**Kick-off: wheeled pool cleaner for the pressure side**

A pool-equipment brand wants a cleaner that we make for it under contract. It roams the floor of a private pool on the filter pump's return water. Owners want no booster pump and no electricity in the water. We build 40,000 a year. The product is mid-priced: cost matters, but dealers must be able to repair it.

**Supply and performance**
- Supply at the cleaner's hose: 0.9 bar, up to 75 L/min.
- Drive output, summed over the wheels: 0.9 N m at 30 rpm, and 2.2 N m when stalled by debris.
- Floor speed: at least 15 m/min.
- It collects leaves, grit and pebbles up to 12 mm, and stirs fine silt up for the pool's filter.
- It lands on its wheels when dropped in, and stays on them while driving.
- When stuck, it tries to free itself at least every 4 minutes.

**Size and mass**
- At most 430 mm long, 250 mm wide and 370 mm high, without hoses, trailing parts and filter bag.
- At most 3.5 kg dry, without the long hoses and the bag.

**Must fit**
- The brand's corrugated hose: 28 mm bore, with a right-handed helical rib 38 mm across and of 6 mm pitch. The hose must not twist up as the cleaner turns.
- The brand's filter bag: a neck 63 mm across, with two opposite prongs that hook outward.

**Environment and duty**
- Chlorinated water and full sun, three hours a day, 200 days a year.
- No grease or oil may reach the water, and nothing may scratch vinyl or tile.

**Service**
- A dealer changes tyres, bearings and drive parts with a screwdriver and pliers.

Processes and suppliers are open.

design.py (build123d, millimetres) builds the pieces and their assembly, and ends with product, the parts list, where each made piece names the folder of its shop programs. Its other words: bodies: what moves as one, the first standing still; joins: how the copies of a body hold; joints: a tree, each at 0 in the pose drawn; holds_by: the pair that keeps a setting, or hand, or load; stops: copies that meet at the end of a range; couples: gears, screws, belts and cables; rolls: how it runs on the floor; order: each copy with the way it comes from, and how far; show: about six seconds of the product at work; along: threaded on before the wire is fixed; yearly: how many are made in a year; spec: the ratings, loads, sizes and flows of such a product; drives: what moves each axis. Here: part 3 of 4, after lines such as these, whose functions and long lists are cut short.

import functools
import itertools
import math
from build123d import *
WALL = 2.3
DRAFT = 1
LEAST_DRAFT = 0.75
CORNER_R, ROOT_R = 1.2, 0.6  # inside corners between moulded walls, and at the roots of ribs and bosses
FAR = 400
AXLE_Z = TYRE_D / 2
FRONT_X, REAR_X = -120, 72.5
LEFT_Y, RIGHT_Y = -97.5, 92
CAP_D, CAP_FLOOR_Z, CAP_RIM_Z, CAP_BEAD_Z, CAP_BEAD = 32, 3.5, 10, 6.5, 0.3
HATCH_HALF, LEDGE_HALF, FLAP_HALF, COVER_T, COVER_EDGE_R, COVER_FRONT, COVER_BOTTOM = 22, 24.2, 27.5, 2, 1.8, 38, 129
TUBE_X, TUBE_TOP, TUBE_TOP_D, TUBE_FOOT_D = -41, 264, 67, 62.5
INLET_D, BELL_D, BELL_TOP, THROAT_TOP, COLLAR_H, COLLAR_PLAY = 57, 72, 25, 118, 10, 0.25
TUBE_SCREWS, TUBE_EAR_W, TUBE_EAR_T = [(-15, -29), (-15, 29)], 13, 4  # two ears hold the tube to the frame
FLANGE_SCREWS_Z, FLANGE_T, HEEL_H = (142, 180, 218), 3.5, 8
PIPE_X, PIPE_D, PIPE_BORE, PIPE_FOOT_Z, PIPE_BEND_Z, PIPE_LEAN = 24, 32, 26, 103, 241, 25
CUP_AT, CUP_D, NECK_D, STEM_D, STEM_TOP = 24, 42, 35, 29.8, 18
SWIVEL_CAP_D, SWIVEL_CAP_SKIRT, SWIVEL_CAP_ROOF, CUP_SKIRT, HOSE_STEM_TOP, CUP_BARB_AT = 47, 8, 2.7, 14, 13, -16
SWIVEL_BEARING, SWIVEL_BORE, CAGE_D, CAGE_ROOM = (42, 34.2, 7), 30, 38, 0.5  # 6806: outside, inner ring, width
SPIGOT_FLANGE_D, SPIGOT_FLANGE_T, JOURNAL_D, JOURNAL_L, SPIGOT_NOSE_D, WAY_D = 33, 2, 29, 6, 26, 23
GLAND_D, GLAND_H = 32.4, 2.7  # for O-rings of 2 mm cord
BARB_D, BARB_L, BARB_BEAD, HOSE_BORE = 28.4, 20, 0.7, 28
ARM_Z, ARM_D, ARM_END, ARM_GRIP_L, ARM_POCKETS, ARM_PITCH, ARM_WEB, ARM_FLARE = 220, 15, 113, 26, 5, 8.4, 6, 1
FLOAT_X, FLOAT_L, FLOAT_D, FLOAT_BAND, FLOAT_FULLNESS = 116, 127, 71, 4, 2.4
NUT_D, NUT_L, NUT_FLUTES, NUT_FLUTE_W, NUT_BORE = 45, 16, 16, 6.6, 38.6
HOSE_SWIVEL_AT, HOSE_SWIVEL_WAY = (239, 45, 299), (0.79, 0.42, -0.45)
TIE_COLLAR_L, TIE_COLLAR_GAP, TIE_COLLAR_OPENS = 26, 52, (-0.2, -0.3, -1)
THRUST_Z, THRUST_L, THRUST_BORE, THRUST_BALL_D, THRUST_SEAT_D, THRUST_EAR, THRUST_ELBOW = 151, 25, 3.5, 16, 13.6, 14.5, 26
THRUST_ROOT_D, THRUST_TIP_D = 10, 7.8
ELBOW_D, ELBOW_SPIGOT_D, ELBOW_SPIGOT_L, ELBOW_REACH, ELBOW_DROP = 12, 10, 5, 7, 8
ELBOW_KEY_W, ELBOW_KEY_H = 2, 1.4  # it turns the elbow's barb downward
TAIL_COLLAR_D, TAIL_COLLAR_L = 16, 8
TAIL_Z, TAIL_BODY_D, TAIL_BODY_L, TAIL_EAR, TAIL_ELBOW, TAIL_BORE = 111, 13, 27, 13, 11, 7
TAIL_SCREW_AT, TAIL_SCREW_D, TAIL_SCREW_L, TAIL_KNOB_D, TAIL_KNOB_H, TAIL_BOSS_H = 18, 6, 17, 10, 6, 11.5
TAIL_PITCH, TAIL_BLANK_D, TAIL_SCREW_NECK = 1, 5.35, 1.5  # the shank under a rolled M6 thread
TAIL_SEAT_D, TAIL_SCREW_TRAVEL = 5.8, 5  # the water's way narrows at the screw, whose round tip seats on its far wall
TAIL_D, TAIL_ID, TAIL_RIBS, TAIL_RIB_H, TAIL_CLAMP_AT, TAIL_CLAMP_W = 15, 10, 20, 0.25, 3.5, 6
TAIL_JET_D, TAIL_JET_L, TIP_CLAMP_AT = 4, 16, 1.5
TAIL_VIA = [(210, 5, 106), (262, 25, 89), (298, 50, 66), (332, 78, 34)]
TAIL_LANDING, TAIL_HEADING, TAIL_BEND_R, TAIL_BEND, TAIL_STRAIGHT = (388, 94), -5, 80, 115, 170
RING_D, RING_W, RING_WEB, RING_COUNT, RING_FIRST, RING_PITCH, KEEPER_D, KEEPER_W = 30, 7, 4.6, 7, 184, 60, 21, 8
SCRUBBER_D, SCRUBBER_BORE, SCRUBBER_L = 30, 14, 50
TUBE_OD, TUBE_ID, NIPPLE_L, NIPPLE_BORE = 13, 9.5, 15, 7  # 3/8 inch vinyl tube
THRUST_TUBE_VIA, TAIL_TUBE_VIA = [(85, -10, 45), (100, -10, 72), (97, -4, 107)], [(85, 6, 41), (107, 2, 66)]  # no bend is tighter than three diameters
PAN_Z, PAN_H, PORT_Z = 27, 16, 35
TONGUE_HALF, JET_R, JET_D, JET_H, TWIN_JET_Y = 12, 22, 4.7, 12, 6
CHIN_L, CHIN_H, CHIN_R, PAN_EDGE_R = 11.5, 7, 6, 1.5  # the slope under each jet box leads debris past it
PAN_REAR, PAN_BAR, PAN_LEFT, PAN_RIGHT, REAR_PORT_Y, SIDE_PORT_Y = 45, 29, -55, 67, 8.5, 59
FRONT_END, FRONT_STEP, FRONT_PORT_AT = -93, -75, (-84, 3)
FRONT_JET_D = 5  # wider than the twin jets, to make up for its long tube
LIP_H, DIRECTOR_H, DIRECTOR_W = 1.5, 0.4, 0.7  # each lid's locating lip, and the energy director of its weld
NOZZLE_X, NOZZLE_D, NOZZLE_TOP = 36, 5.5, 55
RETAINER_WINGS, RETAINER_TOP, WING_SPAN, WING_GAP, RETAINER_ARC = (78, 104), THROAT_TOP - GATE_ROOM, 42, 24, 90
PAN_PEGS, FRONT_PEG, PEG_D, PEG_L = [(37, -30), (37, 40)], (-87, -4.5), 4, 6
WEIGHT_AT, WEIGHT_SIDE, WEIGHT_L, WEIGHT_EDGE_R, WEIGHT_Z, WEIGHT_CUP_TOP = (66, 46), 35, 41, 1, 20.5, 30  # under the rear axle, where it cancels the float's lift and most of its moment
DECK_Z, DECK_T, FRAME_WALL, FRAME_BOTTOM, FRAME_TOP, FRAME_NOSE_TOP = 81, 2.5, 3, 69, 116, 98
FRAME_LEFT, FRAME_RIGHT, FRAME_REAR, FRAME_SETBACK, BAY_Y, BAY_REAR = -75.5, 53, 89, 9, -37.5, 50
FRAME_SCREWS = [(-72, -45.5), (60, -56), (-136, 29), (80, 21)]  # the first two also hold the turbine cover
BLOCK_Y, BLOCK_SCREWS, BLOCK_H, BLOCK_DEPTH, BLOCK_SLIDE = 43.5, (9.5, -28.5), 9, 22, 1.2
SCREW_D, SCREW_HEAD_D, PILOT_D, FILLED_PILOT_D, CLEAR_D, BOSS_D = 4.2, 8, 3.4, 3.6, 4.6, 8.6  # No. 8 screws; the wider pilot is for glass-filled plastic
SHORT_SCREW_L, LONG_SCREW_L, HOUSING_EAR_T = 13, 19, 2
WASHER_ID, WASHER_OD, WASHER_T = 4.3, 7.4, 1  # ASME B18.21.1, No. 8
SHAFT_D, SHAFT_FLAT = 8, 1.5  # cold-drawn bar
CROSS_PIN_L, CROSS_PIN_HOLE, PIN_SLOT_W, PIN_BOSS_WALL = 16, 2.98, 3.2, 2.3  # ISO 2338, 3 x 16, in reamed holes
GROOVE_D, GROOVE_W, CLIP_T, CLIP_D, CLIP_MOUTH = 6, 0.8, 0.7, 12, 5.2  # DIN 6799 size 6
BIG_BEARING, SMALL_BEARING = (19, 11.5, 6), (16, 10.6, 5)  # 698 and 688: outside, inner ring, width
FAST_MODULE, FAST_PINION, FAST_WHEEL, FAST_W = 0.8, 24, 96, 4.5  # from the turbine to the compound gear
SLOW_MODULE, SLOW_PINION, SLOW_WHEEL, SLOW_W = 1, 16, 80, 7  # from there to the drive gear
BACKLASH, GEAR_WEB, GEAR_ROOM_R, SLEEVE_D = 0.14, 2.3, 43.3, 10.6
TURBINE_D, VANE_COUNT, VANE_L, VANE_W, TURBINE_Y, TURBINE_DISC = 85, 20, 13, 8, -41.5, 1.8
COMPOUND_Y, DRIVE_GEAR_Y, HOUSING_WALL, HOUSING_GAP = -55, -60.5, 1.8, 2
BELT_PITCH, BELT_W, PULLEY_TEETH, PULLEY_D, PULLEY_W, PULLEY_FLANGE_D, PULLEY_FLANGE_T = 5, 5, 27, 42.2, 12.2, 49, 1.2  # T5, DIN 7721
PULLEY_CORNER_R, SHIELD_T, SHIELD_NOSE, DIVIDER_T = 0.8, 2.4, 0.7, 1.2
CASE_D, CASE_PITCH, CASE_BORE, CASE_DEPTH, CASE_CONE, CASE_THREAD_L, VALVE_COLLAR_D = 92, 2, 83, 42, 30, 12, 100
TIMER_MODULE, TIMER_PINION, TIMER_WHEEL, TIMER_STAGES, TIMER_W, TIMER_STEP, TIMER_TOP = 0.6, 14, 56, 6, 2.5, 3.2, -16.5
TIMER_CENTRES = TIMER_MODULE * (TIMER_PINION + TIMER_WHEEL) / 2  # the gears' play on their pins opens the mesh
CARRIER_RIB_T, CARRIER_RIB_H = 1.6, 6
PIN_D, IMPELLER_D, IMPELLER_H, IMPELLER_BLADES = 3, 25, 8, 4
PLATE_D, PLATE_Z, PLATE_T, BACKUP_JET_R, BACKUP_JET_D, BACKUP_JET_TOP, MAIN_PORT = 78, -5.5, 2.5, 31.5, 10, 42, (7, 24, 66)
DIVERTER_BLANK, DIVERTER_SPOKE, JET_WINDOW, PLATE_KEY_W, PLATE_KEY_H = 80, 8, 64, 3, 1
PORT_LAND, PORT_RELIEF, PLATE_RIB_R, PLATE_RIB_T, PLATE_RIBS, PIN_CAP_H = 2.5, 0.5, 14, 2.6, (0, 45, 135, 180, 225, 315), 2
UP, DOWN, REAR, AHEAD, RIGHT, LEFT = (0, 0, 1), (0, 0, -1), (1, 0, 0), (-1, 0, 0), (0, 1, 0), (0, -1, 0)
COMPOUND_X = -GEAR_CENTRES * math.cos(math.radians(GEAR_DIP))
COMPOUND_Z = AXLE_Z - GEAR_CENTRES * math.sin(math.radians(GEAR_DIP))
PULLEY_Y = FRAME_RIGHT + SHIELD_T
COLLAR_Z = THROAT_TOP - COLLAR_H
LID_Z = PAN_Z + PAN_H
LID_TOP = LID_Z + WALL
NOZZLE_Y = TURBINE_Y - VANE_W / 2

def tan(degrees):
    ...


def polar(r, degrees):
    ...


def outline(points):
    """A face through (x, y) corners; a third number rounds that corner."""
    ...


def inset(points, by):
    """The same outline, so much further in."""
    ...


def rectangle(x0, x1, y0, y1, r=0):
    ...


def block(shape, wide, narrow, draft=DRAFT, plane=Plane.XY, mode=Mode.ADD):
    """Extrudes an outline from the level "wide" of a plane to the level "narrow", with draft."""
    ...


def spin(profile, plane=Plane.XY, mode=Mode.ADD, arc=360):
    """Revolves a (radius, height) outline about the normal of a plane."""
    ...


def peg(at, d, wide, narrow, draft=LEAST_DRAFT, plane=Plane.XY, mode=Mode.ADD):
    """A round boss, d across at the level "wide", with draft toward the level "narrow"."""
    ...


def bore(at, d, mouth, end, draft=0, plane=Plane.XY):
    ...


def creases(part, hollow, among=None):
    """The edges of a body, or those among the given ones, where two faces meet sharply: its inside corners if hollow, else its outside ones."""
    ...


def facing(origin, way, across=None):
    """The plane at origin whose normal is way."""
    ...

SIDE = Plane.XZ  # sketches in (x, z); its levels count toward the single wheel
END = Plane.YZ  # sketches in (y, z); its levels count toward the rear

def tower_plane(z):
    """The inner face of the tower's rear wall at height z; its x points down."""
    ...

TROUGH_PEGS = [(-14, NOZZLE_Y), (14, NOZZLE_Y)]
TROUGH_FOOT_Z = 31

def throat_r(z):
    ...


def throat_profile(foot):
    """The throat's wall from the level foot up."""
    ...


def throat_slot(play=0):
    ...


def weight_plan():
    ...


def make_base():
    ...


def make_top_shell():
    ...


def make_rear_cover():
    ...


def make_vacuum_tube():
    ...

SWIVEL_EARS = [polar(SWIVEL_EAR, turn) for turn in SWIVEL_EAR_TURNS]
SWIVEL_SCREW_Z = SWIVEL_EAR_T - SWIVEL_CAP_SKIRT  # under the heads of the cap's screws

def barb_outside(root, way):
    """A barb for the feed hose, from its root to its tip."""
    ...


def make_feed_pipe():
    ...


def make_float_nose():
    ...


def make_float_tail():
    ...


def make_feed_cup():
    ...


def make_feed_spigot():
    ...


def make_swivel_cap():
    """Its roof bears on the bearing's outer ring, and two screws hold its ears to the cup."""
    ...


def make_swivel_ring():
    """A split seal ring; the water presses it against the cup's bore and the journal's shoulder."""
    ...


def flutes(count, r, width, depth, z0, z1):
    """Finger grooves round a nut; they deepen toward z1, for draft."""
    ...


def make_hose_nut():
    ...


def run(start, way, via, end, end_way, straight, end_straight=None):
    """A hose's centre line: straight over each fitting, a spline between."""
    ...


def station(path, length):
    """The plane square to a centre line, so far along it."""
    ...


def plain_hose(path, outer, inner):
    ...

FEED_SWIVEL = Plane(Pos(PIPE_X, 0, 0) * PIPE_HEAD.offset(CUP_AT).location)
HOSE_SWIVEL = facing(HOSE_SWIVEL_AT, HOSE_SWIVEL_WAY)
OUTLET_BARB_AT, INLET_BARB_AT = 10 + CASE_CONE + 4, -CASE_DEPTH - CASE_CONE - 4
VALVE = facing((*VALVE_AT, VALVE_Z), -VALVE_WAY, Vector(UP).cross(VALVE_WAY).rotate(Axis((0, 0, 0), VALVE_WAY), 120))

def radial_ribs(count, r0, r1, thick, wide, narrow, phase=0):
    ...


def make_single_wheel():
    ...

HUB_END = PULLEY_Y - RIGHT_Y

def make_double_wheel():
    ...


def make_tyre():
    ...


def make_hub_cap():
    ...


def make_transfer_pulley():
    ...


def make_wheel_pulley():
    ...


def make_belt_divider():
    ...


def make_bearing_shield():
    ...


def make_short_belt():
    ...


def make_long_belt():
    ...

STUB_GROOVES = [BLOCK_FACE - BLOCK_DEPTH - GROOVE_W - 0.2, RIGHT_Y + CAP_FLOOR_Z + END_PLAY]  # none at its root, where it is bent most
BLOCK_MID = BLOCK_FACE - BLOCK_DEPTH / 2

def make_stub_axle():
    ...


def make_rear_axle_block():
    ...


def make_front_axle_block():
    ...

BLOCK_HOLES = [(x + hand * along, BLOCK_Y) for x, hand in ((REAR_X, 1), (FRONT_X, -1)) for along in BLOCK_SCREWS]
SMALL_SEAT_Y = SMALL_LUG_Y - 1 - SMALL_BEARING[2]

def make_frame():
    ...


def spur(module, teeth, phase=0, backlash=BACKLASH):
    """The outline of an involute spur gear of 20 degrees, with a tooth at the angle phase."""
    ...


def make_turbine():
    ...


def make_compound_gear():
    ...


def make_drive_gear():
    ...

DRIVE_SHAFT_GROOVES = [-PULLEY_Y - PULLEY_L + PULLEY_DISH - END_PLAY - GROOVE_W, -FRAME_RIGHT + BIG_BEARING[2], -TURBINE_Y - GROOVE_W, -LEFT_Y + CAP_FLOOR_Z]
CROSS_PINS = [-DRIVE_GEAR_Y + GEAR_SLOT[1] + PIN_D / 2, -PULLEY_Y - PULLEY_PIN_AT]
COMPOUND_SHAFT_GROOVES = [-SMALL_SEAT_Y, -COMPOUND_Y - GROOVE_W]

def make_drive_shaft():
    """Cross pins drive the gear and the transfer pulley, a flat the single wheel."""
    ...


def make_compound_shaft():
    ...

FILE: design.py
def drum(x, z, r, y0, y1, rim, way, edge_r=0):
    """Half a drum about a shaft, open at the level rim; way is 1 for the upper half."""
    with BuildPart() as half:
        block(rectangle(x - r - 5, x + r + 5, y0, y1), rim, z + way * (r + 1), LEAST_DRAFT)
        centre, start = Vector(x, z), Vector(x, rim - way * 8)
        side = [Vector(*polar(r, turn)) * 1 for turn in (2, 90, 178)]
        arc = [centre + Vector(p.X, way * p.Y) for p in side]
        flare = Vector(arc[0].X - x + abs(arc[0].Y - start.Y) * tan(2), 0)
        feet = [start - flare, start + flare]
        block(Face(Wire([Edge.make_three_point_arc(*arc), Edge.make_line(arc[2], feet[0]), Edge.make_line(*feet), Edge.make_line(feet[1], arc[0])])), -FAR, FAR, 0, SIDE, Mode.INTERSECT)
        if edge_r:
            fillet([e for e in creases(half.part, False) if abs(e.center().Z - rim) > 0.1], edge_r)
    return half.part


TURBINE_ROOM = (TURBINE_Y - VANE_W - TURBINE_DISC - 1.3, TURBINE_Y + 1.6)
TURBINE_ROOM_R = TURBINE_D / 2 + HOUSING_GAP


def upper_drums(skin, rim):
    """The drums over turbine, drive gear and compound gear."""
    out = HOUSING_WALL - skin
    edge_r = HOUSING_WALL / 2 + out
    return [drum(0, AXLE_Z, TURBINE_ROOM_R + out, TURBINE_ROOM[0] - 3 - out, TURBINE_ROOM[1] + out, rim, 1, edge_r),
            drum(0, AXLE_Z, GEAR_ROOM_R + out, DRIVE_GEAR_Y - SLOW_W - 1.6 - out, TURBINE_ROOM[0], rim, 1, edge_r),
            drum(COMPOUND_X, COMPOUND_Z, GEAR_ROOM_R + out, COMPOUND_Y - FAST_W - 1.5 - out, COMPOUND_Y + 1.5 + out, rim, 1, edge_r)]


def shaft_notches():
    """They keep the housing clear of the shafts and their bearing lugs."""
    r = BIG_BEARING[0] / 2 + 3.8
    return [block([(x - r - 1.8, DECK_Z - 20), (x + r + 1.8, DECK_Z - 20), (x + r - 0.4, z + r, r - 1), (x - r + 0.4, z + r, r - 1)], 0, FAR, 0, SIDE, Mode.SUBTRACT)
            for x, z in ((0, AXLE_Z), (COMPOUND_X, COMPOUND_Z))]


def make_upper_turbine_housing():
    outside, room = upper_drums(0, DECK_Z), upper_drums(HOUSING_WALL, DECK_Z - 1)
    (front_x, front_y), (rear_x, rear_y) = FRAME_SCREWS[:2]
    with BuildPart() as housing:
        add(outside)
        block(rectangle(front_x - 5.5, front_x + 5.5, COMPOUND_Y + 2, front_y + 5.5, 2), DECK_Z, DECK_Z + HOUSING_EAR_T, 2)
        block(rectangle(TURBINE_ROOM_R, rear_x + 5, rear_y - 5, rear_y + 5, 2), DECK_Z, DECK_Z + HOUSING_EAR_T, 2)
        add(room, mode=Mode.SUBTRACT)
        shaft_notches()
        for at in FRAME_SCREWS[:2]:
            bore(at, CLEAR_D + 0.2, DECK_Z - 1, DECK_Z + HOUSING_EAR_T + 1)
    return housing.part


TROUGH_RIM, TROUGH_LIP = DECK_Z - DECK_T - 3, COMPOUND_Z - 12


def trough(out, rim):
    """The drum under the turbine, so far outside its room."""
    return drum(0, AXLE_Z, TURBINE_ROOM_R + out, TURBINE_ROOM[0] - out, TURBINE_ROOM[1] + out, rim, -1, HOUSING_WALL / 2 + out)


def spillway():
    """The spent water leaves over the lowered front of the trough."""
    return block([(-FAR, TROUGH_LIP), (-32, TROUGH_LIP), (-24, TROUGH_RIM + 1), (-FAR, TROUGH_RIM + 1)], 0, FAR, 0, SIDE, Mode.SUBTRACT)


def make_lower_turbine_housing():
    outside, room = trough(HOUSING_WALL, TROUGH_RIM), trough(0, TROUGH_RIM + 1)
    with BuildPart() as housing:
        add(outside)
        for at in TROUGH_PEGS:
            peg(at, PEG_D + 0.06, TROUGH_FOOT_Z + PEG_L, TROUGH_FOOT_Z + 0.5)
            peg(at, PEG_D + 0.8, AXLE_Z - TURBINE_ROOM_R + 3, TROUGH_FOOT_Z + PEG_L)
        add(room, mode=Mode.SUBTRACT)
        spillway()
        for x in (-19.5, 19.5):  # tongues under the upper housing, which holds it down
            block(rectangle(x - 3.5, x + 3.5, TURBINE_ROOM[1] + 0.1, TURBINE_ROOM[1] + HOUSING_WALL - 0.1), TROUGH_RIM, DECK_Z - 0.2, DRAFT)
        bore((NOZZLE_X, NOZZLE_Y), NOZZLE_D + 5.4, LID_Z, TROUGH_RIM - 5, LEAST_DRAFT)
    return housing.part


# ---------------------------------------------------------------- manifold and jets

TONGUE_TIP = TUBE_X + JET_R - 6.5
PAN_PLAN = [(TONGUE_TIP, -TONGUE_HALF, 5), (0, -TONGUE_HALF, 2), (15, -23, 4), (PAN_BAR, -23, 2), (PAN_BAR, PAN_LEFT, 5), (PAN_REAR, PAN_LEFT, 5), (PAN_REAR, PAN_RIGHT, 4), (PAN_BAR, PAN_RIGHT, 4),
            (PAN_BAR, 23, 2), (15, 23, 4), (0, TONGUE_HALF, 2), (TONGUE_TIP, TONGUE_HALF, 5)]
FRONT_TIP = 2 * TUBE_X - TONGUE_TIP
FRONT_PLAN = [(FRONT_END, -TONGUE_HALF, 5), (FRONT_TIP, -TONGUE_HALF, 5), (FRONT_TIP, TONGUE_HALF, 5), (FRONT_STEP, TONGUE_HALF, 4), (FRONT_STEP, FRONT_PORT_AT[1], 1.5),
              (FRONT_END, FRONT_PORT_AT[1], 4)]
REAR_PORTS = [facing((PAN_REAR, y, PORT_Z), REAR) for y in (-REAR_PORT_Y, REAR_PORT_Y)]
SIDE_PORT = facing((PAN_BAR, SIDE_PORT_Y, PORT_Z), AHEAD)
FRONT_PORT = facing((*FRONT_PORT_AT, PORT_Z), RIGHT, REAR)
RISER_FLOOR, RISER_TOP = PIPE_FOOT_Z - 0.5, PIPE_FOOT_Z + 17
MANIFOLD_JETS = [*(((TUBE_X + JET_R, y), JET_D, LID_TOP + JET_H) for y in (-TWIN_JET_Y, TWIN_JET_Y)), ((NOZZLE_X, NOZZLE_Y), NOZZLE_D, NOZZLE_TOP)]  # place, bore, top
FRONT_JETS = [((TUBE_X - JET_R, 0), FRONT_JET_D, LID_TOP + JET_H)]


def nipple(plane, root=0, hose_bore=TUBE_ID):
    """A barb for a vinyl hose."""
    r = hose_bore / 2
    spin([(0, root), (r + 0.25, root), (r + 0.05, NIPPLE_L - 4.5), (r + 0.27, NIPPLE_L - 4), (r - 0.4, NIPPLE_L), (0, NIPPLE_L)], plane)


def nipple_bore(plane, depth):
    return bore((0, 0), NIPPLE_BORE + 0.2, NIPPLE_L + 1, -depth, LEAST_DRAFT, plane)


def chin(tip, way, skin=0):
    """Cuts the underside of a jet box, which slopes up toward its tip; way is 1 if the box lies behind the tip, and skin moves the cut inward."""
    slope = CHIN_H / CHIN_L
    underside = [(tip - way * CHIN_L, PAN_Z + CHIN_H + slope * CHIN_L), (tip + way * CHIN_L, PAN_Z, CHIN_R), (way * FAR, PAN_Z), (way * FAR, FAR), (tip - way * CHIN_L, FAR)]
    block(inset(underside, skin), -FAR, FAR, 0, SIDE, Mode.INTERSECT)


def pan(plan, ports, tip, way):
    with BuildPart() as room:
        block(inset(plan, WALL - 0.1), LID_Z, PAN_Z, DRAFT)
        chin(tip, way, WALL)
        fillet([e for e in creases(room.part, False) if e.center().Z < LID_Z - 1], CORNER_R)
    with BuildPart() as box:
        block(plan, PORT_Z, LID_Z, DRAFT)
        block(plan, PORT_Z, PAN_Z - 1, DRAFT)
        chin(tip, way)
        fillet([e for e in creases(box.part, False) if e.center().Z < PORT_Z], PAN_EDGE_R)
        for port in ports:
            nipple(port, -1)
        add(room.part, mode=Mode.SUBTRACT)
        for port in ports:
            nipple_bore(port, WALL + 0.6)
    return box.part


def energy_director(plan):
    """The ridge that melts into the pan's rim when a lid is welded; it is drawn as moulded."""
    middle, flank = WALL / 2, math.degrees(math.atan((DIRECTOR_W - 0.1) / 2 / DIRECTOR_H))
    with BuildPart() as ridge:
        block(inset(plan, middle - DIRECTOR_W / 2), LID_Z, LID_Z - DIRECTOR_H, flank)
        block(inset(plan, middle + 0.05), LID_Z - DIRECTOR_H, LID_Z, flank, mode=Mode.SUBTRACT)
    return ridge.part


def lid(plan, jets):
    """A lid with its lip, energy director and jets."""
    block(inset(plan, 0.15), LID_Z, LID_TOP, DRAFT)
    block(inset(plan, WALL), LID_Z, LID_Z - LIP_H, 2)
    block(inset(plan, WALL + 1.2), LID_Z - LIP_H - 0.1, LID_Z, 2, mode=Mode.SUBTRACT)
    add(energy_director(plan))
    for at, d, top in jets:
        jet = Plane((*at, 0))
        spin([(0, LID_Z + 1), (d / 2 + 2.4, LID_Z + 1), (d / 2 + 1.3, top), (0, top)], jet)
        spin([(0, LID_Z - 2), (d / 2 + 0.9, LID_Z - 2), (d / 2, top), (0, top)], jet, Mode.SUBTRACT)


def fence(side):
    """It keeps the retainer's foot in the throat."""
    r = throat_r(LID_TOP) + WALL + 0.3
    x = TUBE_X + side * (r + 0.8)
    block(rectangle(x - 0.8, x + 0.8, -5, 5), LID_TOP - 0.5, LID_TOP + 3, DRAFT)


def make_manifold_pan():
    with BuildPart() as part:
        add(pan(PAN_PLAN, [*REAR_PORTS, SIDE_PORT], TONGUE_TIP, 1))
        for at in PAN_PEGS:
            peg(at, PEG_D + 0.06, PAN_Z, PAN_Z - PEG_L)
    return part.part


def make_manifold_lid():
    riser, socket, floor = Plane((PIPE_X, 0, 0)), GLAND_D / 2, RISER_FLOOR
    with BuildPart() as part:
        lid(PAN_PLAN, MANIFOLD_JETS)
        fence(1)
        spin([(0, LID_Z + 1), (socket + 3.3, LID_Z + 1), (socket + 2, RISER_TOP), (0, RISER_TOP)], riser)
        spin([(0, LID_Z - 0.5), (socket + 1, LID_Z - 0.5), (socket, floor - 5), (PIPE_BORE / 2, floor - 2), (PIPE_BORE / 2, floor), (JOURNAL_D / 2 + 0.15, floor), (JOURNAL_D / 2 + 0.2, floor + 2.5),
              (socket - 0.05, floor + 2.5), (socket + 0.17, RISER_TOP - 1), (socket + 0.7, RISER_TOP + 0.1), (0, RISER_TOP + 0.1)], riser, Mode.SUBTRACT)
    return part.part


def make_front_jet_pan():
    with BuildPart() as part:
        add(pan(FRONT_PLAN, [FRONT_PORT], FRONT_TIP, -1))
        peg(FRONT_PEG, PEG_D + 0.06, PAN_Z, PAN_Z - PEG_L)  # it keeps the jet in the throat
    return part.part


def make_front_jet_lid():
    with BuildPart() as part:
        lid(FRONT_PLAN, FRONT_JETS)
        fence(-1)
    return part.part

def make_jet_retainer():
    """Closes a slot of the throat above a jet and holds the jet down; its wings lie on the throat's outside."""
    (low, high), start = RETAINER_WINGS, Plane.XY.rotated((0, 0, -RETAINER_ARC / 2))
    with BuildPart() as wings:
        spin([(throat_r(z) + WALL + out, z) for out, z in ((0, low), (1.5, low + 0.1), (1.5, high - 0.1), (0, high))], start, arc=RETAINER_ARC)
        block(rectangle(-WING_SPAN / 2, WING_SPAN / 2, 0, FAR), 0, BELL_D / 2, 2, END, Mode.INTERSECT)
        block(rectangle(-WING_GAP / 2, WING_GAP / 2, 0, FAR), BELL_D / 2, 0, DRAFT, END, Mode.SUBTRACT)
    with BuildPart() as retainer:
        spin(throat_profile(LID_TOP), start, arc=RETAINER_ARC)
        block(throat_slot(0.2), 0, BELL_D, 0, END, Mode.INTERSECT)
        split(bisect_by=Plane.XY.offset(RETAINER_TOP), keep=Keep.BOTTOM)
        add(wings.part)
    return retainer.part


def make_weight():
    with BuildPart() as weight:
        block(weight_plan(), 0, WEIGHT_L, 0)
    return weight.part


# ---------------------------------------------------------------- thrust jet and tail; z points to the rear from the tower's inner face, x down

THRUST_BALL_Z = -math.sqrt(THRUST_BALL_D ** 2 - THRUST_SEAT_D ** 2) / 2
THRUST_RING_Z, THRUST_CUP_D, THRUST_CUP_L = -9.3, 17, 10.4
THRUST_EARS = [(0, -THRUST_EAR), (0, THRUST_EAR), (THRUST_EAR, 0)]
TAIL_EARS = [(0, -TAIL_EAR), (0, TAIL_EAR)]
ELBOW_TOP, EAR_DEPTH = ELBOW_REACH + ELBOW_SPIGOT_L - 0.2, SHORT_SCREW_L - WALL


def downward(z, drop=0):
    return Plane((drop, 0, z), (0, 0, -1), (1, 0, 0))


def elbow_socket(z, bore_d):
    """The end of a tower fitting's water way, with the socket in which an elbow is cemented."""
    return [(bore_d / 2, z + ELBOW_SPIGOT_L), (ELBOW_SPIGOT_D / 2 + 0.03, z + ELBOW_SPIGOT_L), (ELBOW_SPIGOT_D / 2 + 0.13, z)]


def elbow_key(z, play=0):
    """The lug on an elbow's shoulder; with play, the notch for it in a socket that begins at z."""
    half, reach = ELBOW_KEY_W / 2 + play, ELBOW_D if play else ELBOW_D / 2 - 0.3
    block(rectangle(ELBOW_SPIGOT_D / 2 - 0.5, reach, -half, half), z - 0.2, z + ELBOW_KEY_H + play, 0, mode=Mode.SUBTRACT if play else Mode.ADD)


def elbow_core():
    return bore((0, 0), TAIL_BORE + 0.3, ELBOW_TOP + 1, -NIPPLE_BORE / 2 - 0.2, LEAST_DRAFT)


def make_tube_elbow():
    """Its origin lies where its two legs meet; the spigot points along z, the barb along x."""
    r = ELBOW_D / 2
    with BuildPart() as elbow:
        spin([(0, -r), (r, -r + 0.3, 4), (r, ELBOW_REACH - 0.1), (ELBOW_SPIGOT_D / 2, ELBOW_REACH), (ELBOW_SPIGOT_D / 2, ELBOW_TOP), (0, ELBOW_TOP)])
        spin([(0, 0), (r - 0.3, 0), (r - 0.3, ELBOW_DROP - 0.2), (0, ELBOW_DROP)], downward(0))
        nipple(downward(0, ELBOW_DROP), -1)
        elbow_key(ELBOW_REACH)
        elbow_core()
        nipple_bore(downward(0, ELBOW_DROP), ELBOW_DROP)
    return elbow.part


def ears(places, web_depth):
    for x, y in places:
        peg((x, y), BOSS_D, 0, -EAR_DEPTH, DRAFT)
        block(rectangle(0, math.hypot(x, y), -1.3, 1.3), 0, -web_depth, DRAFT, Plane.XY.rotated((0, 0, math.degrees(math.atan2(y, x)))))
    for at in places:
        bore(at, PILOT_D + 0.15, 0, -EAR_DEPTH, LEAST_DRAFT)


def make_thrust_housing():
    r, end = THRUST_CUP_D / 2, ELBOW_REACH - THRUST_ELBOW
    with BuildPart() as housing:
        spin([(0, 0), (r + 2.5, 0), (r + 2.3, -THRUST_CUP_L - 1), (ELBOW_SPIGOT_D / 2 + 2.2, -THRUST_CUP_L - 4), (ELBOW_SPIGOT_D / 2 + 2.05, end), (0, end)])
        ears(THRUST_EARS, THRUST_CUP_L - 1)
        spin([(0, 1), (r + 0.17, 1), (r, -THRUST_CUP_L), (r - 2.3, -THRUST_CUP_L), (4.2, -THRUST_CUP_L - 2.5), *elbow_socket(end, 8), (0, end)], mode=Mode.SUBTRACT)
        elbow_key(end, 0.1)
    return housing.part


def make_thrust_nozzle():
    """Its origin is the middle of the ball."""
    tip = THRUST_L - THRUST_BALL_Z
    with BuildPart() as nozzle:
        Sphere(THRUST_BALL_D / 2)
        spin([(0, 0), (THRUST_ROOT_D / 2, 0), (THRUST_TIP_D / 2, tip, 1), (0, tip)])
        spin([(0, -THRUST_BALL_D), (4.7, -THRUST_BALL_D), (4.5, 1), (2.9, 6.5), (THRUST_BORE / 2, tip), (0, tip)], mode=Mode.SUBTRACT)
    return nozzle.part


def tail_bore():
    tip, end = TAIL_BODY_L + NIPPLE_L, ELBOW_REACH - TAIL_ELBOW
    seat = [(TAIL_SEAT_D / 2 - (z - TAIL_SCREW_AT) * tan(LEAST_DRAFT), z) for z in (tip, TAIL_SCREW_AT - TAIL_SCREW_D)]
    return spin([(0, tip), *seat, *elbow_socket(end, TAIL_BORE + 0.7), (0, end)], Plane.XY.rotated((0, 0, 135)), Mode.SUBTRACT)


def make_tail_barb():
    r, end = TAIL_BODY_D / 2, ELBOW_REACH - TAIL_ELBOW
    with BuildPart() as barb:
        peg((0, 0), TAIL_BODY_D + 0.3, 0, TAIL_BODY_L)
        peg((0, 0), TAIL_COLLAR_D, 0, TAIL_COLLAR_L, DRAFT)
        nipple(Plane.XY.offset(TAIL_BODY_L), -1, TAIL_ID)
        block([(-r - 3, 0, 9), (0, -TAIL_EAR - 5.5, 3), (r + 3, 0, 9), (0, TAIL_EAR + 5.5, 3)], 0, -WALL, DRAFT)
        peg((0, 0), ELBOW_SPIGOT_D + 4.4, 0, end, DRAFT)
        ears(TAIL_EARS, -end - 0.5)
        peg((0, 0), TAIL_KNOB_D + 0.2, 0, TAIL_BOSS_H, DRAFT, downward(TAIL_SCREW_AT))
        tail_bore()
        elbow_key(end, 0.1)
        bore((0, 0), TAIL_SCREW_D, TAIL_BOSS_H + 1, 0, plane=downward(TAIL_SCREW_AT))  # M6
    return barb.part


def make_tail_screw():
    r, blank, knob, tip = TAIL_SCREW_D / 2, TAIL_BLANK_D / 2, TAIL_KNOB_D / 2, -TAIL_SCREW_L
    with BuildPart() as screw:
        spin([(0, tip), (blank, tip, blank), (blank, tip + blank), (r, tip + blank + 0.5), (r, -TAIL_SCREW_NECK), (blank, -TAIL_SCREW_NECK), (blank, 0), (knob - 0.5, 0), (knob, 0.5),
              (knob, TAIL_KNOB_H - 0.5), (knob - 0.5, TAIL_KNOB_H), (0, TAIL_KNOB_H)])
    return screw.part


def make_tail_clamp():
    r, width = TAIL_D / 2 - 0.25, TAIL_CLAMP_W
    with BuildPart() as clamp:
        spin([(r, 0), (r + 2.2, 0), (r + 2.1, width), (r + 0.1, width)])
        block(rectangle(r + 1, r + 7.5, -3.6, 3.6, 1), 0, width, DRAFT)
        block(rectangle(r + 2.8, r + 9, -1, 1), width + 1, -1, DRAFT, mode=Mode.SUBTRACT)
    return clamp.part


def make_wear_ring():
    r, hole, half, web = RING_D / 2, TAIL_D / 2 + 0.4, RING_W / 2, RING_WEB / 2
    with BuildPart() as ring:
        spin([(hole, -web, 1), (r - 4.5, -web), (r - 3.5, -half), (r, -half, 2.8), (r, half, 2.8), (r - 3.5, half), (r - 4.5, web), (hole, web, 1)])
    return ring.part


def make_ring_keeper():
    r, hole, half = KEEPER_D / 2, TAIL_D / 2 - 0.3, KEEPER_W / 2
    with BuildPart() as keeper:
        spin([(hole + 0.3, -half), (r - 1.6, -half), (r + 0.5, 0, 8), (r - 1.6, half), (hole + 0.3, half), (hole, 0)])
    return keeper.part


def make_tail_jet():
    r = TAIL_ID / 2
    barb = 4 - TAIL_JET_L
    with BuildPart() as jet:  # a clamp squeezes the hose between its barb and its collar
        spin([(r - 1.2, -TAIL_JET_L), (r - 0.2, -TAIL_JET_L), (r + 0.42, barb), (r + 0.2, barb + 0.3), (r + 0.44, 0), (TAIL_D / 2, 0), (TAIL_D / 2 - 1, 3), (TAIL_JET_D / 2, 3), (TAIL_JET_D / 2, 1), (r - 1.5, -3)])
    return jet.part


def make_scrubber():
    with BuildPart() as scrubber:
        with BuildSketch():
            Circle(SCRUBBER_D / 2)
            Circle(SCRUBBER_BORE / 2, mode=Mode.SUBTRACT)
        extrude(amount=SCRUBBER_L)
    return scrubber.part


THRUST, TAIL = tower_plane(THRUST_Z), tower_plane(TAIL_Z)
LANDING = Plane((*TAIL_LANDING, RING_D / 2), Vector(REAR).rotate(Axis.Z, TAIL_HEADING), UP)
TAIL_CURL = LANDING * JernArc((0, 0), (1, 0), TAIL_BEND_R, -TAIL_BEND).edge()
TAIL_HOSE = Wire([*run(TAIL.offset(TAIL_BODY_L).origin, TAIL.z_dir, TAIL_VIA, LANDING.origin, LANDING.x_dir, NIPPLE_L + 5, 5).edges(),
                  TAIL_CURL, Edge.make_line(TAIL_CURL @ 1, TAIL_CURL @ 1 + (TAIL_CURL % 1) * TAIL_STRAIGHT)])
THRUST_PORT, TAIL_PORT = (Plane(wall.location * downward(-reach, ELBOW_DROP).location) for wall, reach in ((THRUST, THRUST_ELBOW), (TAIL, TAIL_ELBOW)))
THRUST_TUBE = run(REAR_PORTS[0].origin, REAR, THRUST_TUBE_VIA, THRUST_PORT.origin, -THRUST_PORT.z_dir, NIPPLE_L - 3)
TAIL_TUBE = run(REAR_PORTS[1].origin, REAR, TAIL_TUBE_VIA, TAIL_PORT.origin, -TAIL_PORT.z_dir, NIPPLE_L)
FRONT_BEND = Pos(0, 0, PORT_Z) * JernArc((FRONT_PORT_AT[0], FRONT_PORT_AT[1] + NIPPLE_L), (0, 1), SIDE_PORT_Y - FRONT_PORT_AT[1] - NIPPLE_L, -90).edge()
FRONT_TUBE = Wire([Edge.make_line(FRONT_PORT.origin, FRONT_BEND @ 0), FRONT_BEND, Edge.make_line(FRONT_BEND @ 1, SIDE_PORT.origin)])


def make_tail_hose():
    r, turn = TAIL_D / 2, 360 / TAIL_RIBS
    ribs = [Edge.make_three_point_arc(polar(r - TAIL_RIB_H, k * turn), polar(r, (k + 0.5) * turn), polar(r - TAIL_RIB_H, (k + 1) * turn)) for k in range(TAIL_RIBS)]
    with BuildPart() as hose:  # with fine ribs along it
        sweep(station(TAIL_HOSE, 0) * Face(Wire(ribs), [Wire.make_circle(TAIL_ID / 2)]), TAIL_HOSE)
    return hose.part


def make_thrust_tube():
    return plain_hose(THRUST_TUBE, TUBE_OD, TUBE_ID)


def make_tail_tube():
    return plain_hose(TAIL_TUBE, TUBE_OD, TUBE_ID)


def make_front_jet_tube():
    return plain_hose(FRONT_TUBE, TUBE_OD, TUBE_ID)


# ---------------------------------------------------------------- back-up valve; z points downstream from the joint of its case

CASE_SPIGOT_D, CASE_GLAND_D, CASE_FLANGE_T = CASE_BORE - 0.4, CASE_BORE + 3, 3
PLATE_TOP = PLATE_Z + PLATE_T
DIVERTER_Z, DIVERTER_T = PLATE_Z - 2.3, 2
GEAR_LEVELS = [TIMER_TOP - TIMER_STEP * k for k in range(TIMER_STAGES)][::-1]  # from the impeller on
TIMER_GEAR_L = 2 * TIMER_STEP - 0.2
CARRIER_Z = -CASE_DEPTH
IMPELLER_Z = CARRIER_Z + 2 - IMPELLER_H
PIN_LENGTHS = (50, 30)
PIN_PLACES, PIN_FEET = [(0, 0), (TIMER_CENTRES, 0)], (PLATE_TOP - PIN_LENGTHS[0], CARRIER_Z)
PIN_SEATS = list(zip(PIN_PLACES, PIN_FEET, (IMPELLER_Z - 0.2, GEAR_LEVELS[0] - 0.2)))
PIN_RUNNING, PIN_SEAT_D = PIN_D + 0.2, PIN_D - 0.03  # the seats are reamed
BLADE_HALF = IMPELLER_H / 2 - 0.5
BLADE_PLANE = facing((0, 0, IMPELLER_Z + IMPELLER_H / 2), REAR, RIGHT)
BLADE_SECTION = [(-3.3, -BLADE_HALF), (-1.9, -BLADE_HALF), (3.3, BLADE_HALF), (1.9, BLADE_HALF)]
UNDER_BLADE = [(-2.6, -BLADE_HALF), (3.7, -BLADE_HALF), (3.3, BLADE_HALF), (2.6, BLADE_HALF)]
IMPELLER_WAIST = (IMPELLER_Z + GEAR_LEVELS[1] - 0.2) / 2


def plate_key(root, tip, play=0):
    """The rib in the outlet case that turns the port plate's hole onto the back-up jet; with play, the plate's notch for it."""
    half = PLATE_KEY_W / 2 + play
    block(rectangle(-half, half, PLATE_D / 2 - PLATE_KEY_H - play, PLATE_D / 2 + 1), root, tip, 0, mode=Mode.SUBTRACT)


def make_valve_inlet_case():
    r, room, neck = CASE_D / 2, CASE_BORE / 2, -CASE_DEPTH - CASE_CONE
    with BuildPart() as case:
        spin([(CASE_GLAND_D / 2, 0), (r - 0.8, 0), (r, -0.8), (r, -CASE_THREAD_L), (room + 2.8, -CASE_THREAD_L - 1.5), (room + 2.3, -CASE_DEPTH - 4, 14), (STEM_D / 2 + 0.4, neck, 5), (STEM_D / 2, INLET_BARB_AT),
              *barb_outside(INLET_BARB_AT, -1), (WAY_D / 2, INLET_BARB_AT - BARB_L), (WAY_D / 2 + 0.5, neck + 1.5, 7), (room - 2.6, -CASE_DEPTH - 3), (room - 2, CARRIER_Z), (room - 0.6, CARRIER_Z), (room, -GLAND_H),
              (CASE_GLAND_D / 2, -GLAND_H)])
    return case.part


def make_valve_outlet_case():
    r, spigot, room, neck = CASE_D / 2 - 1.4, CASE_SPIGOT_D / 2, PLATE_D / 2, 10 + CASE_CONE
    jet, tube = (0, BACKUP_JET_R), BACKUP_JET_D + 4.8
    with BuildPart() as inside:
        spin([(0, PLATE_TOP), (room - 0.5, PLATE_TOP), (room - 0.8, 11.8, 11), (WAY_D / 2 + 0.5, neck - 1.5, 7),
              (WAY_D / 2, OUTLET_BARB_AT + BARB_L), (0, OUTLET_BARB_AT + BARB_L)], Plane.XY.rotated((0, 0, -90)))
        for turn in PLATE_RIBS:  # they back the port plate against the water's pressure
            block(rectangle(PLATE_RIB_R, r, -PLATE_RIB_T / 2, PLATE_RIB_T / 2, 1), neck, PLATE_TOP, LEAST_DRAFT, Plane.XY.rotated((0, 0, turn)), Mode.SUBTRACT)
        block(rectangle(-tube / 2, tube / 2, BACKUP_JET_R - tube / 2, r + tube, tube / 2 - 0.1), neck, PLATE_TOP, LEAST_DRAFT, mode=Mode.SUBTRACT)  # the jet's boss, tied to the wall
        fillet([e for e in creases(inside.part, False) if PLATE_TOP + 1 < e.center().Z < neck], ROOT_R)
        spin([(0, PLATE_Z - 1), (room + 0.06, PLATE_Z - 1), (room + 0.03, PLATE_TOP), (0, PLATE_TOP)])  # the seat of the port plate
        plate_key(PLATE_TOP, PLATE_Z + 0.3)
    with BuildPart() as case:
        spin([(0, PLATE_Z), (spigot - 0.5, PLATE_Z), (spigot - 0.05, PLATE_Z + 1), (spigot + 0.02, 0), (r, 0), (r - 0.05, CASE_FLANGE_T), (spigot, CASE_FLANGE_T, ROOT_R), (spigot - 0.3, 13, 14),
              (STEM_D / 2 + 0.4, neck, 5), (STEM_D / 2, OUTLET_BARB_AT), *barb_outside(OUTLET_BARB_AT, 1), (0, OUTLET_BARB_AT + BARB_L)])
        peg(jet, tube, CASE_FLANGE_T + 4, BACKUP_JET_TOP)  # the back-up jet
        add(inside.part, mode=Mode.SUBTRACT)
        bore(jet, BACKUP_JET_D + 0.6, PLATE_TOP - 1, BACKUP_JET_TOP + 1, LEAST_DRAFT)
    return case.part


def make_valve_collar():
    r, thread, top = VALVE_COLLAR_D / 2, CASE_D / 2, CASE_FLANGE_T + 3
    with BuildPart() as collar:
        spin([(thread + 0.8, -CASE_THREAD_L), (r, -CASE_THREAD_L), (r - 0.35, top, 1.5), (CASE_SPIGOT_D / 2 + 0.6, top), (CASE_SPIGOT_D / 2 + 0.55, CASE_FLANGE_T), (thread, CASE_FLANGE_T), (thread, -CASE_THREAD_L + 0.8)])
        flutes(12, r, 14, 1.3, -CASE_THREAD_L + 2, top + 0.5)
    return collar.part


def sector(r0, r1, middle, span, z0, z1, mode=Mode.SUBTRACT):
    spin([(r0, z0), (r1, z0), (r1, z1), (r0, z1)], Plane.XY.rotated((0, 0, middle - span / 2)), mode, span)


def make_valve_port_plate():
    """Its running face is relieved, so that the water presses the diverter only onto narrow lands."""
    inner, outer, span = MAIN_PORT
    with BuildPart() as plate:
        peg((0, 0), PLATE_D, PLATE_Z, PLATE_TOP, DRAFT)
        peg((0, 0), PIN_D + 4, PLATE_TOP, PLATE_TOP + PIN_CAP_H, 2)  # it stops the centre pin
        sector(inner, outer, 270, span, PLATE_Z - 1, PLATE_TOP + 1)
        sector(inner, outer - PORT_LAND / 2, 90, 340 - span, PLATE_Z - 1, PLATE_Z + PORT_RELIEF)
        sector(outer + PORT_LAND, PLATE_D / 2 - 2, 270, 332, PLATE_Z - 1, PLATE_Z + PORT_RELIEF)
        bore((0, BACKUP_JET_R), BACKUP_JET_D, PLATE_Z - 1, PLATE_TOP + 1)
        plate_key(PLATE_TOP, PLATE_Z, 0.1)
        spin([(0, PLATE_Z - 1), (PIN_D / 2 + 0.9, PLATE_Z - 1), (PIN_D / 2 + 0.05, PLATE_Z + 0.6), (PIN_D / 2 + 0.05, PLATE_TOP + 0.2), (0, PLATE_TOP + 0.2)], mode=Mode.SUBTRACT)
    return plate.part


def make_valve_diverter():
    """Once a turn its blank sector shuts the main port; its outer window opens the jet when that port is half shut."""
    inner, outer = MAIN_PORT[:2]
    top, socket = DIVERTER_Z + DIVERTER_T, TIMER_TOP + TIMER_W
    with BuildPart() as disc:
        peg((0, 0), PLATE_D - 1.5, top, DIVERTER_Z, 2)
        peg((0, 0), 2 * inner - 0.6, DIVERTER_Z + 0.1, socket, DRAFT)
        span = (360 - DIVERTER_BLANK - DIVERTER_SPOKE) / 2
        for side in (-1, 1):
            sector(inner, outer, 270 + side * (DIVERTER_SPOKE + span) / 2, span, DIVERTER_Z - 1, top + 1)
        sector(BACKUP_JET_R - 4.5, BACKUP_JET_R + 4.5, 270, JET_WINDOW, DIVERTER_Z - 1, top + 1)
        block(spur(TIMER_MODULE, TIMER_PINION, 0, -0.1).scale(1.02), socket - 1, TIMER_TOP + TIMER_GEAR_L + 0.1, 0, mode=Mode.SUBTRACT)
        bore((0, 0), PIN_RUNNING, socket, top + 1)
    return disc.part


def make_timer_gear():
    with BuildPart() as gear:
        block(spur(TIMER_MODULE, TIMER_WHEEL, 180 / TIMER_WHEEL), 0, TIMER_W, 0)
        block(spur(TIMER_MODULE, TIMER_PINION), TIMER_W, TIMER_GEAR_L, 0)
        bore((0, 0), PIN_RUNNING, -1, TIMER_GEAR_L + 1)
    return gear.part


def make_valve_impeller():
    top, hub = GEAR_LEVELS[1] - 0.2, TIMER_MODULE * (TIMER_PINION + 2) + 0.4
    with BuildPart() as blade:  # on a pad that is drafted the other way than the hub
        block(UNDER_BLADE, PIN_D - 1, hub, 0, BLADE_PLANE)
        peg((0, 0), hub + 0.5, IMPELLER_Z + IMPELLER_H, IMPELLER_Z, DRAFT, mode=Mode.INTERSECT)
        block(BLADE_SECTION, PIN_D - 1, IMPELLER_D, 0, BLADE_PLANE)
        peg((0, 0), IMPELLER_D, IMPELLER_Z, top, 0, mode=Mode.INTERSECT)
    with BuildPart() as impeller:
        peg((0, 0), hub, IMPELLER_Z, GEAR_LEVELS[0] - 0.7)
        with PolarLocations(0, IMPELLER_BLADES):
            add(blade.part)
        block(spur(TIMER_MODULE, TIMER_PINION), GEAR_LEVELS[0] - 0.7, top, 0)
        for mouth in (IMPELLER_Z, top):
            bore((0, 0), PIN_RUNNING + 0.15, mouth, IMPELLER_WAIST, LEAST_DRAFT)
    return impeller.part


def make_valve_carrier():
    """Leads all the water through the impeller and carries both pins."""
    r, shroud, foot = CASE_BORE / 2 - 0.62, IMPELLER_D / 2 + 0.8, PIN_FEET[0]
    with BuildPart() as carrier:
        spin([(shroud, CARRIER_Z + 2), (r, CARRIER_Z + 2), (r - 0.03, CARRIER_Z), (shroud + 2, CARRIER_Z, CORNER_R), (shroud + 1.7, foot), (shroud - 0.2, foot)])
        radial_ribs(3, 0, shroud + 1, 1.8, foot, IMPELLER_Z - 1, 60)
        radial_ribs(1, shroud + 0.3, r - 0.3, CARRIER_RIB_T, CARRIER_Z + 2, CARRIER_Z + 2 + CARRIER_RIB_H)  # it keeps the side pin upright
        for at, low, high in PIN_SEATS:
            peg(at, PIN_D + 4, low, high)
        for at, low, high in PIN_SEATS:
            bore(at, PIN_SEAT_D, high + 1, low - 1)
    return carrier.part


# ---------------------------------------------------------------- standard parts

def bearing_ring(bearing, outer, hole=SHAFT_D):
    d, race, width = bearing
    with BuildPart() as ring:
        if outer:
            spin([(race / 2 + 0.3, 0), (d / 2 - 0.3, 0), (d / 2, 0.3), (d / 2, width - 0.3), (d / 2 - 0.3, width), (race / 2 + 0.3, width)])
        else:
            spin(rectangle(hole / 2, race / 2, 0, width))
    return ring.part


def make_e_clip():
    half = CLIP_MOUTH / 2
    with BuildPart() as clip:  # it opens toward -y
        with BuildSketch():
            Circle(CLIP_D / 2)
            Circle(GROOVE_D / 2, mode=Mode.SUBTRACT)
            add(outline([(-half, 0), (half, 0), (half, -4.6), (half + 1, -CLIP_D), (-half - 1, -CLIP_D), (-half, -4.6)]), mode=Mode.SUBTRACT)
        extrude(amount=CLIP_T)
    return clip.part


def tapping_screw(length):
    r, head = SCREW_D / 2, SCREW_HEAD_D / 2
    with BuildPart() as screw:
        spin([(0, -length), (0.4, -length), (r, -length + 3.4), (r, 0), (head, 0), (head, 3.2, 1.6), (0, 3.5)])
        for turn in (0, 90):  # cross recess
            block([(-2.3, 3.6), (2.3, 3.6), (0.8, 1.2), (-0.8, 1.2)], -0.5, 0.5, 0, SIDE.rotated((0, 0, turn)), Mode.SUBTRACT)
    return screw.part


def make_lock_washer():
    with BuildPart() as washer:
        spin(rectangle(WASHER_ID / 2, WASHER_OD / 2, 0, WASHER_T), arc=354)
    return washer.part


def o_ring(inner, cord):
    with BuildPart() as ring:
        Torus((inner + cord) / 2, cord / 2)
    return ring.part


def make_push_on_washer():
    bite = PIN_D / 2 - 0.04
    with BuildPart() as washer:
        spin([(bite, 0.6), (3, 0), (4.85, 0), (4.85, 0.2), (3.1, 0.2), (bite, 0.9)])
    return washer.part


def make_tube_tie():
    r = TUBE_OD / 2 - 0.1
    with BuildPart() as tie:
        spin(rectangle(r, r + 1.1, -1.8, 1.8))
        block(rectangle(r + 0.5, r + 4.8, -3, 3, 0.8), -2.8, 2.8, 0)
    return tie.part


def dowel_pin(length):
    with BuildPart() as pin:
        spin([(0, 0), (PIN_D / 2 - 0.3, 0), (PIN_D / 2, 0.3), (PIN_D / 2, length - 0.3), (PIN_D / 2 - 0.3, length), (0, length)])
    return pin.part


# ---------------------------------------------------------------- places

def leftward(x, y, z=AXLE_Z):
    return Plane((x, y, z), REAR, LEFT).location


def rightward(x, y, z=AXLE_Z):
    return Plane((x, y, z), REAR, RIGHT).location


def way(vector, sign=1):
    return [round(sign * v, 5) for v in Vector(vector).normalized()]


def spot(plane, *local):
    return [round(v, 3) for v in plane.from_local_coords(local or (0, 0, 0))]


RIGHT_AXLES = [(FRONT_X, 0), (REAR_X, 180 / PULLEY_TEETH)]  # each with the turn that puts its pulley in step with the belt
BIG_BEARINGS = [leftward(0, FRAME_RIGHT), leftward(0, FRAME_LEFT + BIG_BEARING[2]), leftward(COMPOUND_X, FRAME_LEFT + BIG_BEARING[2], COMPOUND_Z),
                *(rightward(x, y) for x, _ in RIGHT_AXLES for y in (PULLEY_Y, RIGHT_Y + CAP_FLOOR_Z - BIG_BEARING[2]))]
SMALL_BEARINGS = [leftward(COMPOUND_X, SMALL_SEAT_Y + SMALL_BEARING[2], COMPOUND_Z), leftward(0, TURBINE_Y - SMALL_BEARING[2]), leftward(0, TURBINE_Y)]
CLIP_PLAY = (GROOVE_W - CLIP_T) / 2
CLIP_TURNS = (0, 0, 0, 180)  # the single wheel's clip opens toward the flat
CLIPS = [*(leftward(0, -z - CLIP_PLAY) * Rot(0, 0, turn) for z, turn in zip(DRIVE_SHAFT_GROOVES, CLIP_TURNS)), *(leftward(COMPOUND_X, -z - CLIP_PLAY, COMPOUND_Z) for z in COMPOUND_SHAFT_GROOVES),
         *(leftward(x, y + GROOVE_W - CLIP_PLAY) for x, _ in RIGHT_AXLES for y in STUB_GROOVES)]
WHEELS = [leftward(0, LEFT_Y), *(rightward(x, RIGHT_Y) * Rot(0, 0, turn) for x, turn in RIGHT_AXLES)]
DIVIDER_Y, BELT_PLAY = PULLEY_Y + (PULLEY_W - DIVIDER_T) / 2, (PULLEY_W - DIVIDER_T) / 4 - BELT_W / 2
SHORT_SCREWS = [*(Pos(*at, DECK_Z + HOUSING_EAR_T * (k < 2)) for k, at in enumerate(FRAME_SCREWS)), *(rightward(0, FLANGE_T, z) for z in FLANGE_SCREWS_Z),
                *(THRUST.location * Pos(*at, WALL) for at in THRUST_EARS[:2]), *(TAIL.location * Pos(*at, WALL) for at in TAIL_EARS), THRUST.location * Pos(*THRUST_EARS[2], WALL + COVER_T),
                *(Pos(*at, COLLAR_Z + TUBE_EAR_T) for at in TUBE_SCREWS),
                *(swivel.location * Pos(*at, SWIVEL_SCREW_Z) for swivel in (FEED_SWIVEL, HOSE_SWIVEL) for at in SWIVEL_EARS)]
TIES = [Plane(port.offset(6).origin, head, port.z_dir).location for port, head in ((REAR_PORTS[0], UP), (THRUST_PORT, LEFT), (REAR_PORTS[1], UP), (TAIL_PORT, RIGHT), (SIDE_PORT, UP), (FRONT_PORT, UP))]
SWIVELS = [FEED_SWIVEL, HOSE_SWIVEL]
COLLAR_PLACE = Plane(HOSE_SWIVEL.offset(CUP_BARB_AT - NUT_L - TIE_COLLAR_L - 0.5).origin, Vector(TIE_COLLAR_OPENS).project_to_plane(Plane((0, 0, 0), z_dir=HOSE_SWIVEL_WAY)), HOSE_SWIVEL_WAY)
RING_STATIONS = [RING_FIRST + k * RING_PITCH for k in range(RING_COUNT)]
KEEPER_STATIONS = [at + side * (RING_WEB + KEEPER_W + 0.6) / 2 for at in RING_STATIONS for side in (-1, 1)]
TAIL_TIP = station(TAIL_HOSE, TAIL_HOSE.length)
TAIL_SCREW = Plane(TAIL.location * downward(TAIL_SCREW_AT, TAIL_SCREW_L + TAIL_SCREW_TRAVEL - TAIL_SEAT_D / 2).location)
TIMER_PLACES = [(*PIN_PLACES[(k + 1) % 2], z) for k, z in enumerate(GEAR_LEVELS)]
FLOAT = facing((FLOAT_X, 0, ARM_Z), REAR)

if __name__ == "__main__":
    tyre, hub_cap, double_wheel, wheel_pulley, shield, stub_axle = make_tyre(), make_hub_cap(), make_double_wheel(), make_wheel_pulley(), make_bearing_shield(), make_stub_axle()
    big_inner, big_outer, small_inner, small_outer = (bearing_ring(size, outer) for size in (BIG_BEARING, SMALL_BEARING) for outer in (False, True))
    e_clip, short_screw, long_screw, washer, tie = make_e_clip(), tapping_screw(SHORT_SCREW_L), tapping_screw(LONG_SCREW_L), make_lock_washer(), make_tube_tie()
    retainer, swivel_cap, swivel_ring, hose_nut, tail_clamp = make_jet_retainer(), make_swivel_cap(), make_swivel_ring(), make_hose_nut(), make_tail_clamp()
    swivel_inner, swivel_outer, cross_pin = bearing_ring(SWIVEL_BEARING, False, SWIVEL_BORE), bearing_ring(SWIVEL_BEARING, True), dowel_pin(CROSS_PIN_L)
    tube_elbow, wear_ring, keeper, timer_gear, valve = make_tube_elbow(), make_wear_ring(), make_ring_keeper(), make_timer_gear(), VALVE.location
    assembly = Compound(children=[
        make_base(),  # Base-1
        make_top_shell(),  # Top shell-1
        make_rear_cover(),  # Rear cover-1
        Pos(TUBE_X, 0, 0) * make_vacuum_tube(),  # Vacuum tube-1

        Pos(PIPE_X, 0, 0) * make_feed_pipe(),  # Feed pipe-1
        FLOAT.location * Rot(180, 0, 0) * make_float_nose(),  # Float nose-1
        FLOAT.location * make_float_tail(),  # Float tail-1
        Pos(*WEIGHT_AT, WEIGHT_Z) * make_weight(),  # Weight-1
        make_frame(),  # Frame-1
        make_upper_turbine_housing(),  # Upper turbine housing-1
        make_lower_turbine_housing(),  # Lower turbine housing-1
        leftward(0, TURBINE_Y) * make_turbine(),  # Turbine-1
        leftward(COMPOUND_X, COMPOUND_Y, COMPOUND_Z) * make_compound_gear(),  # Compound gear-1
        leftward(COMPOUND_X, 0, COMPOUND_Z) * make_compound_shaft(),  # Compound shaft-1
        leftward(0, DRIVE_GEAR_Y) * make_drive_gear(),  # Drive gear-1
        leftward(0, 0) * make_drive_shaft(),  # Drive shaft-1
        *[Pos(0, -z, AXLE_Z - CROSS_PIN_L / 2) * cross_pin for z in CROSS_PINS],  # Cross pin
        rightward(0, PULLEY_Y) * make_transfer_pulley(),  # Transfer pulley-1
        rightward(0, DIVIDER_Y) * make_belt_divider(),  # Belt divider-1
        rightward(0, PULLEY_Y + BELT_PLAY) * make_short_belt(),  # Short belt-1
        rightward(0, PULLEY_Y + PULLEY_W - BELT_PLAY) * Rot(0, 180, 0) * make_long_belt(),  # Long belt-1
        *[rightward(x, FRAME_RIGHT) * shield for x in (0, FRONT_X, REAR_X)],  # Bearing shield
        Pos(FRONT_X, BLOCK_MID, AXLE_Z) * make_front_axle_block(),  # Front axle block-1
        Pos(REAR_X, BLOCK_MID, AXLE_Z) * make_rear_axle_block(),  # Rear axle block-1
        *[rightward(x, 0) * stub_axle for x, _ in RIGHT_AXLES],  # Stub axle
        WHEELS[0] * make_single_wheel(),  # Single wheel-1
        *[place * double_wheel for place in WHEELS[1:]],  # Double-side wheel
        *[place * Pos(0, 0, HUB_END) * wheel_pulley for place in WHEELS[1:]],  # Wheel pulley
        *[place * tyre for place in WHEELS],  # Tyre
        *[place * hub_cap for place in WHEELS],  # Hub cap
        *[place * big_inner for place in BIG_BEARINGS],  # Bearing inner ring
        *[place * big_outer for place in BIG_BEARINGS],  # Bearing outer ring
        *[place * small_inner for place in SMALL_BEARINGS],  # Small bearing inner ring
        *[place * small_outer for place in SMALL_BEARINGS],  # Small bearing outer ring
        *[place * e_clip for place in CLIPS],  # E-clip
        *[place * short_screw for place in SHORT_SCREWS],  # Short screw
        *[Pos(*at, DECK_Z + BLOCK_H + WASHER_T) * long_screw for at in BLOCK_HOLES],  # Long screw
        *[Pos(*at, DECK_Z + BLOCK_H) * washer for at in BLOCK_HOLES],  # Lock washer
        make_manifold_pan(),  # Manifold pan-1
        make_manifold_lid(),  # Manifold lid-1
        make_front_jet_pan(),  # Front jet pan-1
        make_front_jet_lid(),  # Front jet lid-1
        *[Pos(TUBE_X, 0, 0) * Rot(0, 0, turn) * retainer for turn in (0, 180)],  # Jet retainer
        make_thrust_tube(),  # Thrust tube-1
        make_tail_tube(),  # Tail tube-1
        make_front_jet_tube(),  # Front jet tube-1
        *[place * tie for place in TIES],  # Tube tie
        THRUST.location * make_thrust_housing(),  # Thrust housing-1
        THRUST.location * Pos(0, 0, THRUST_BALL_Z) * make_thrust_nozzle(),  # Thrust nozzle-1
        THRUST.location * Pos(0, 0, THRUST_RING_Z) * o_ring(12, 2.5),  # Thrust O-ring-1
        TAIL.location * make_tail_barb(),  # Tail barb-1
        *[wall.location * Pos(0, 0, -reach) * tube_elbow for wall, reach in ((THRUST, THRUST_ELBOW), (TAIL, TAIL_ELBOW))],  # Tube elbow
        TAIL_SCREW.location * make_tail_screw(),  # Tail screw-1
        TAIL.location * Pos(0, 0, TAIL_BODY_L + TAIL_CLAMP_AT) * tail_clamp,  # Tail clamp-1
        TAIL_TIP.location * Pos(0, 0, -TIP_CLAMP_AT - TAIL_CLAMP_W) * tail_clamp,  # Tail clamp-2
        make_tail_hose(),  # Tail hose-1
        *[station(TAIL_HOSE, at).location * wear_ring for at in RING_STATIONS],  # Wear ring
        *[station(TAIL_HOSE, at).location * keeper for at in KEEPER_STATIONS],  # Ring keeper
        TAIL_TIP.location * make_tail_jet(),  # Tail jet-1
        TAIL_TIP.location * Pos(0, 0, -SCRUBBER_L - 2 * TIP_CLAMP_AT - TAIL_CLAMP_W) * make_scrubber(),  # Scrubber-1
        Pos(PIPE_X, 0, PIPE_FOOT_Z + 3.5) * o_ring(JOURNAL_D, 2),  # Pipe O-ring-1
        *[swivel.location * swivel_inner for swivel in SWIVELS],  # Swivel bearing inner ring
        *[swivel.location * swivel_outer for swivel in SWIVELS],  # Swivel bearing outer ring
        *[swivel.location * Pos(0, 0, -JOURNAL_L) * swivel_ring for swivel in SWIVELS],  # Swivel ring
        FEED_SWIVEL.location * make_feed_cup(),  # Feed swivel cup-1
        FEED_SWIVEL.location * make_feed_spigot(),  # Feed swivel spigot-1
        FEED_SWIVEL.location * swivel_cap,  # Feed swivel cap-1
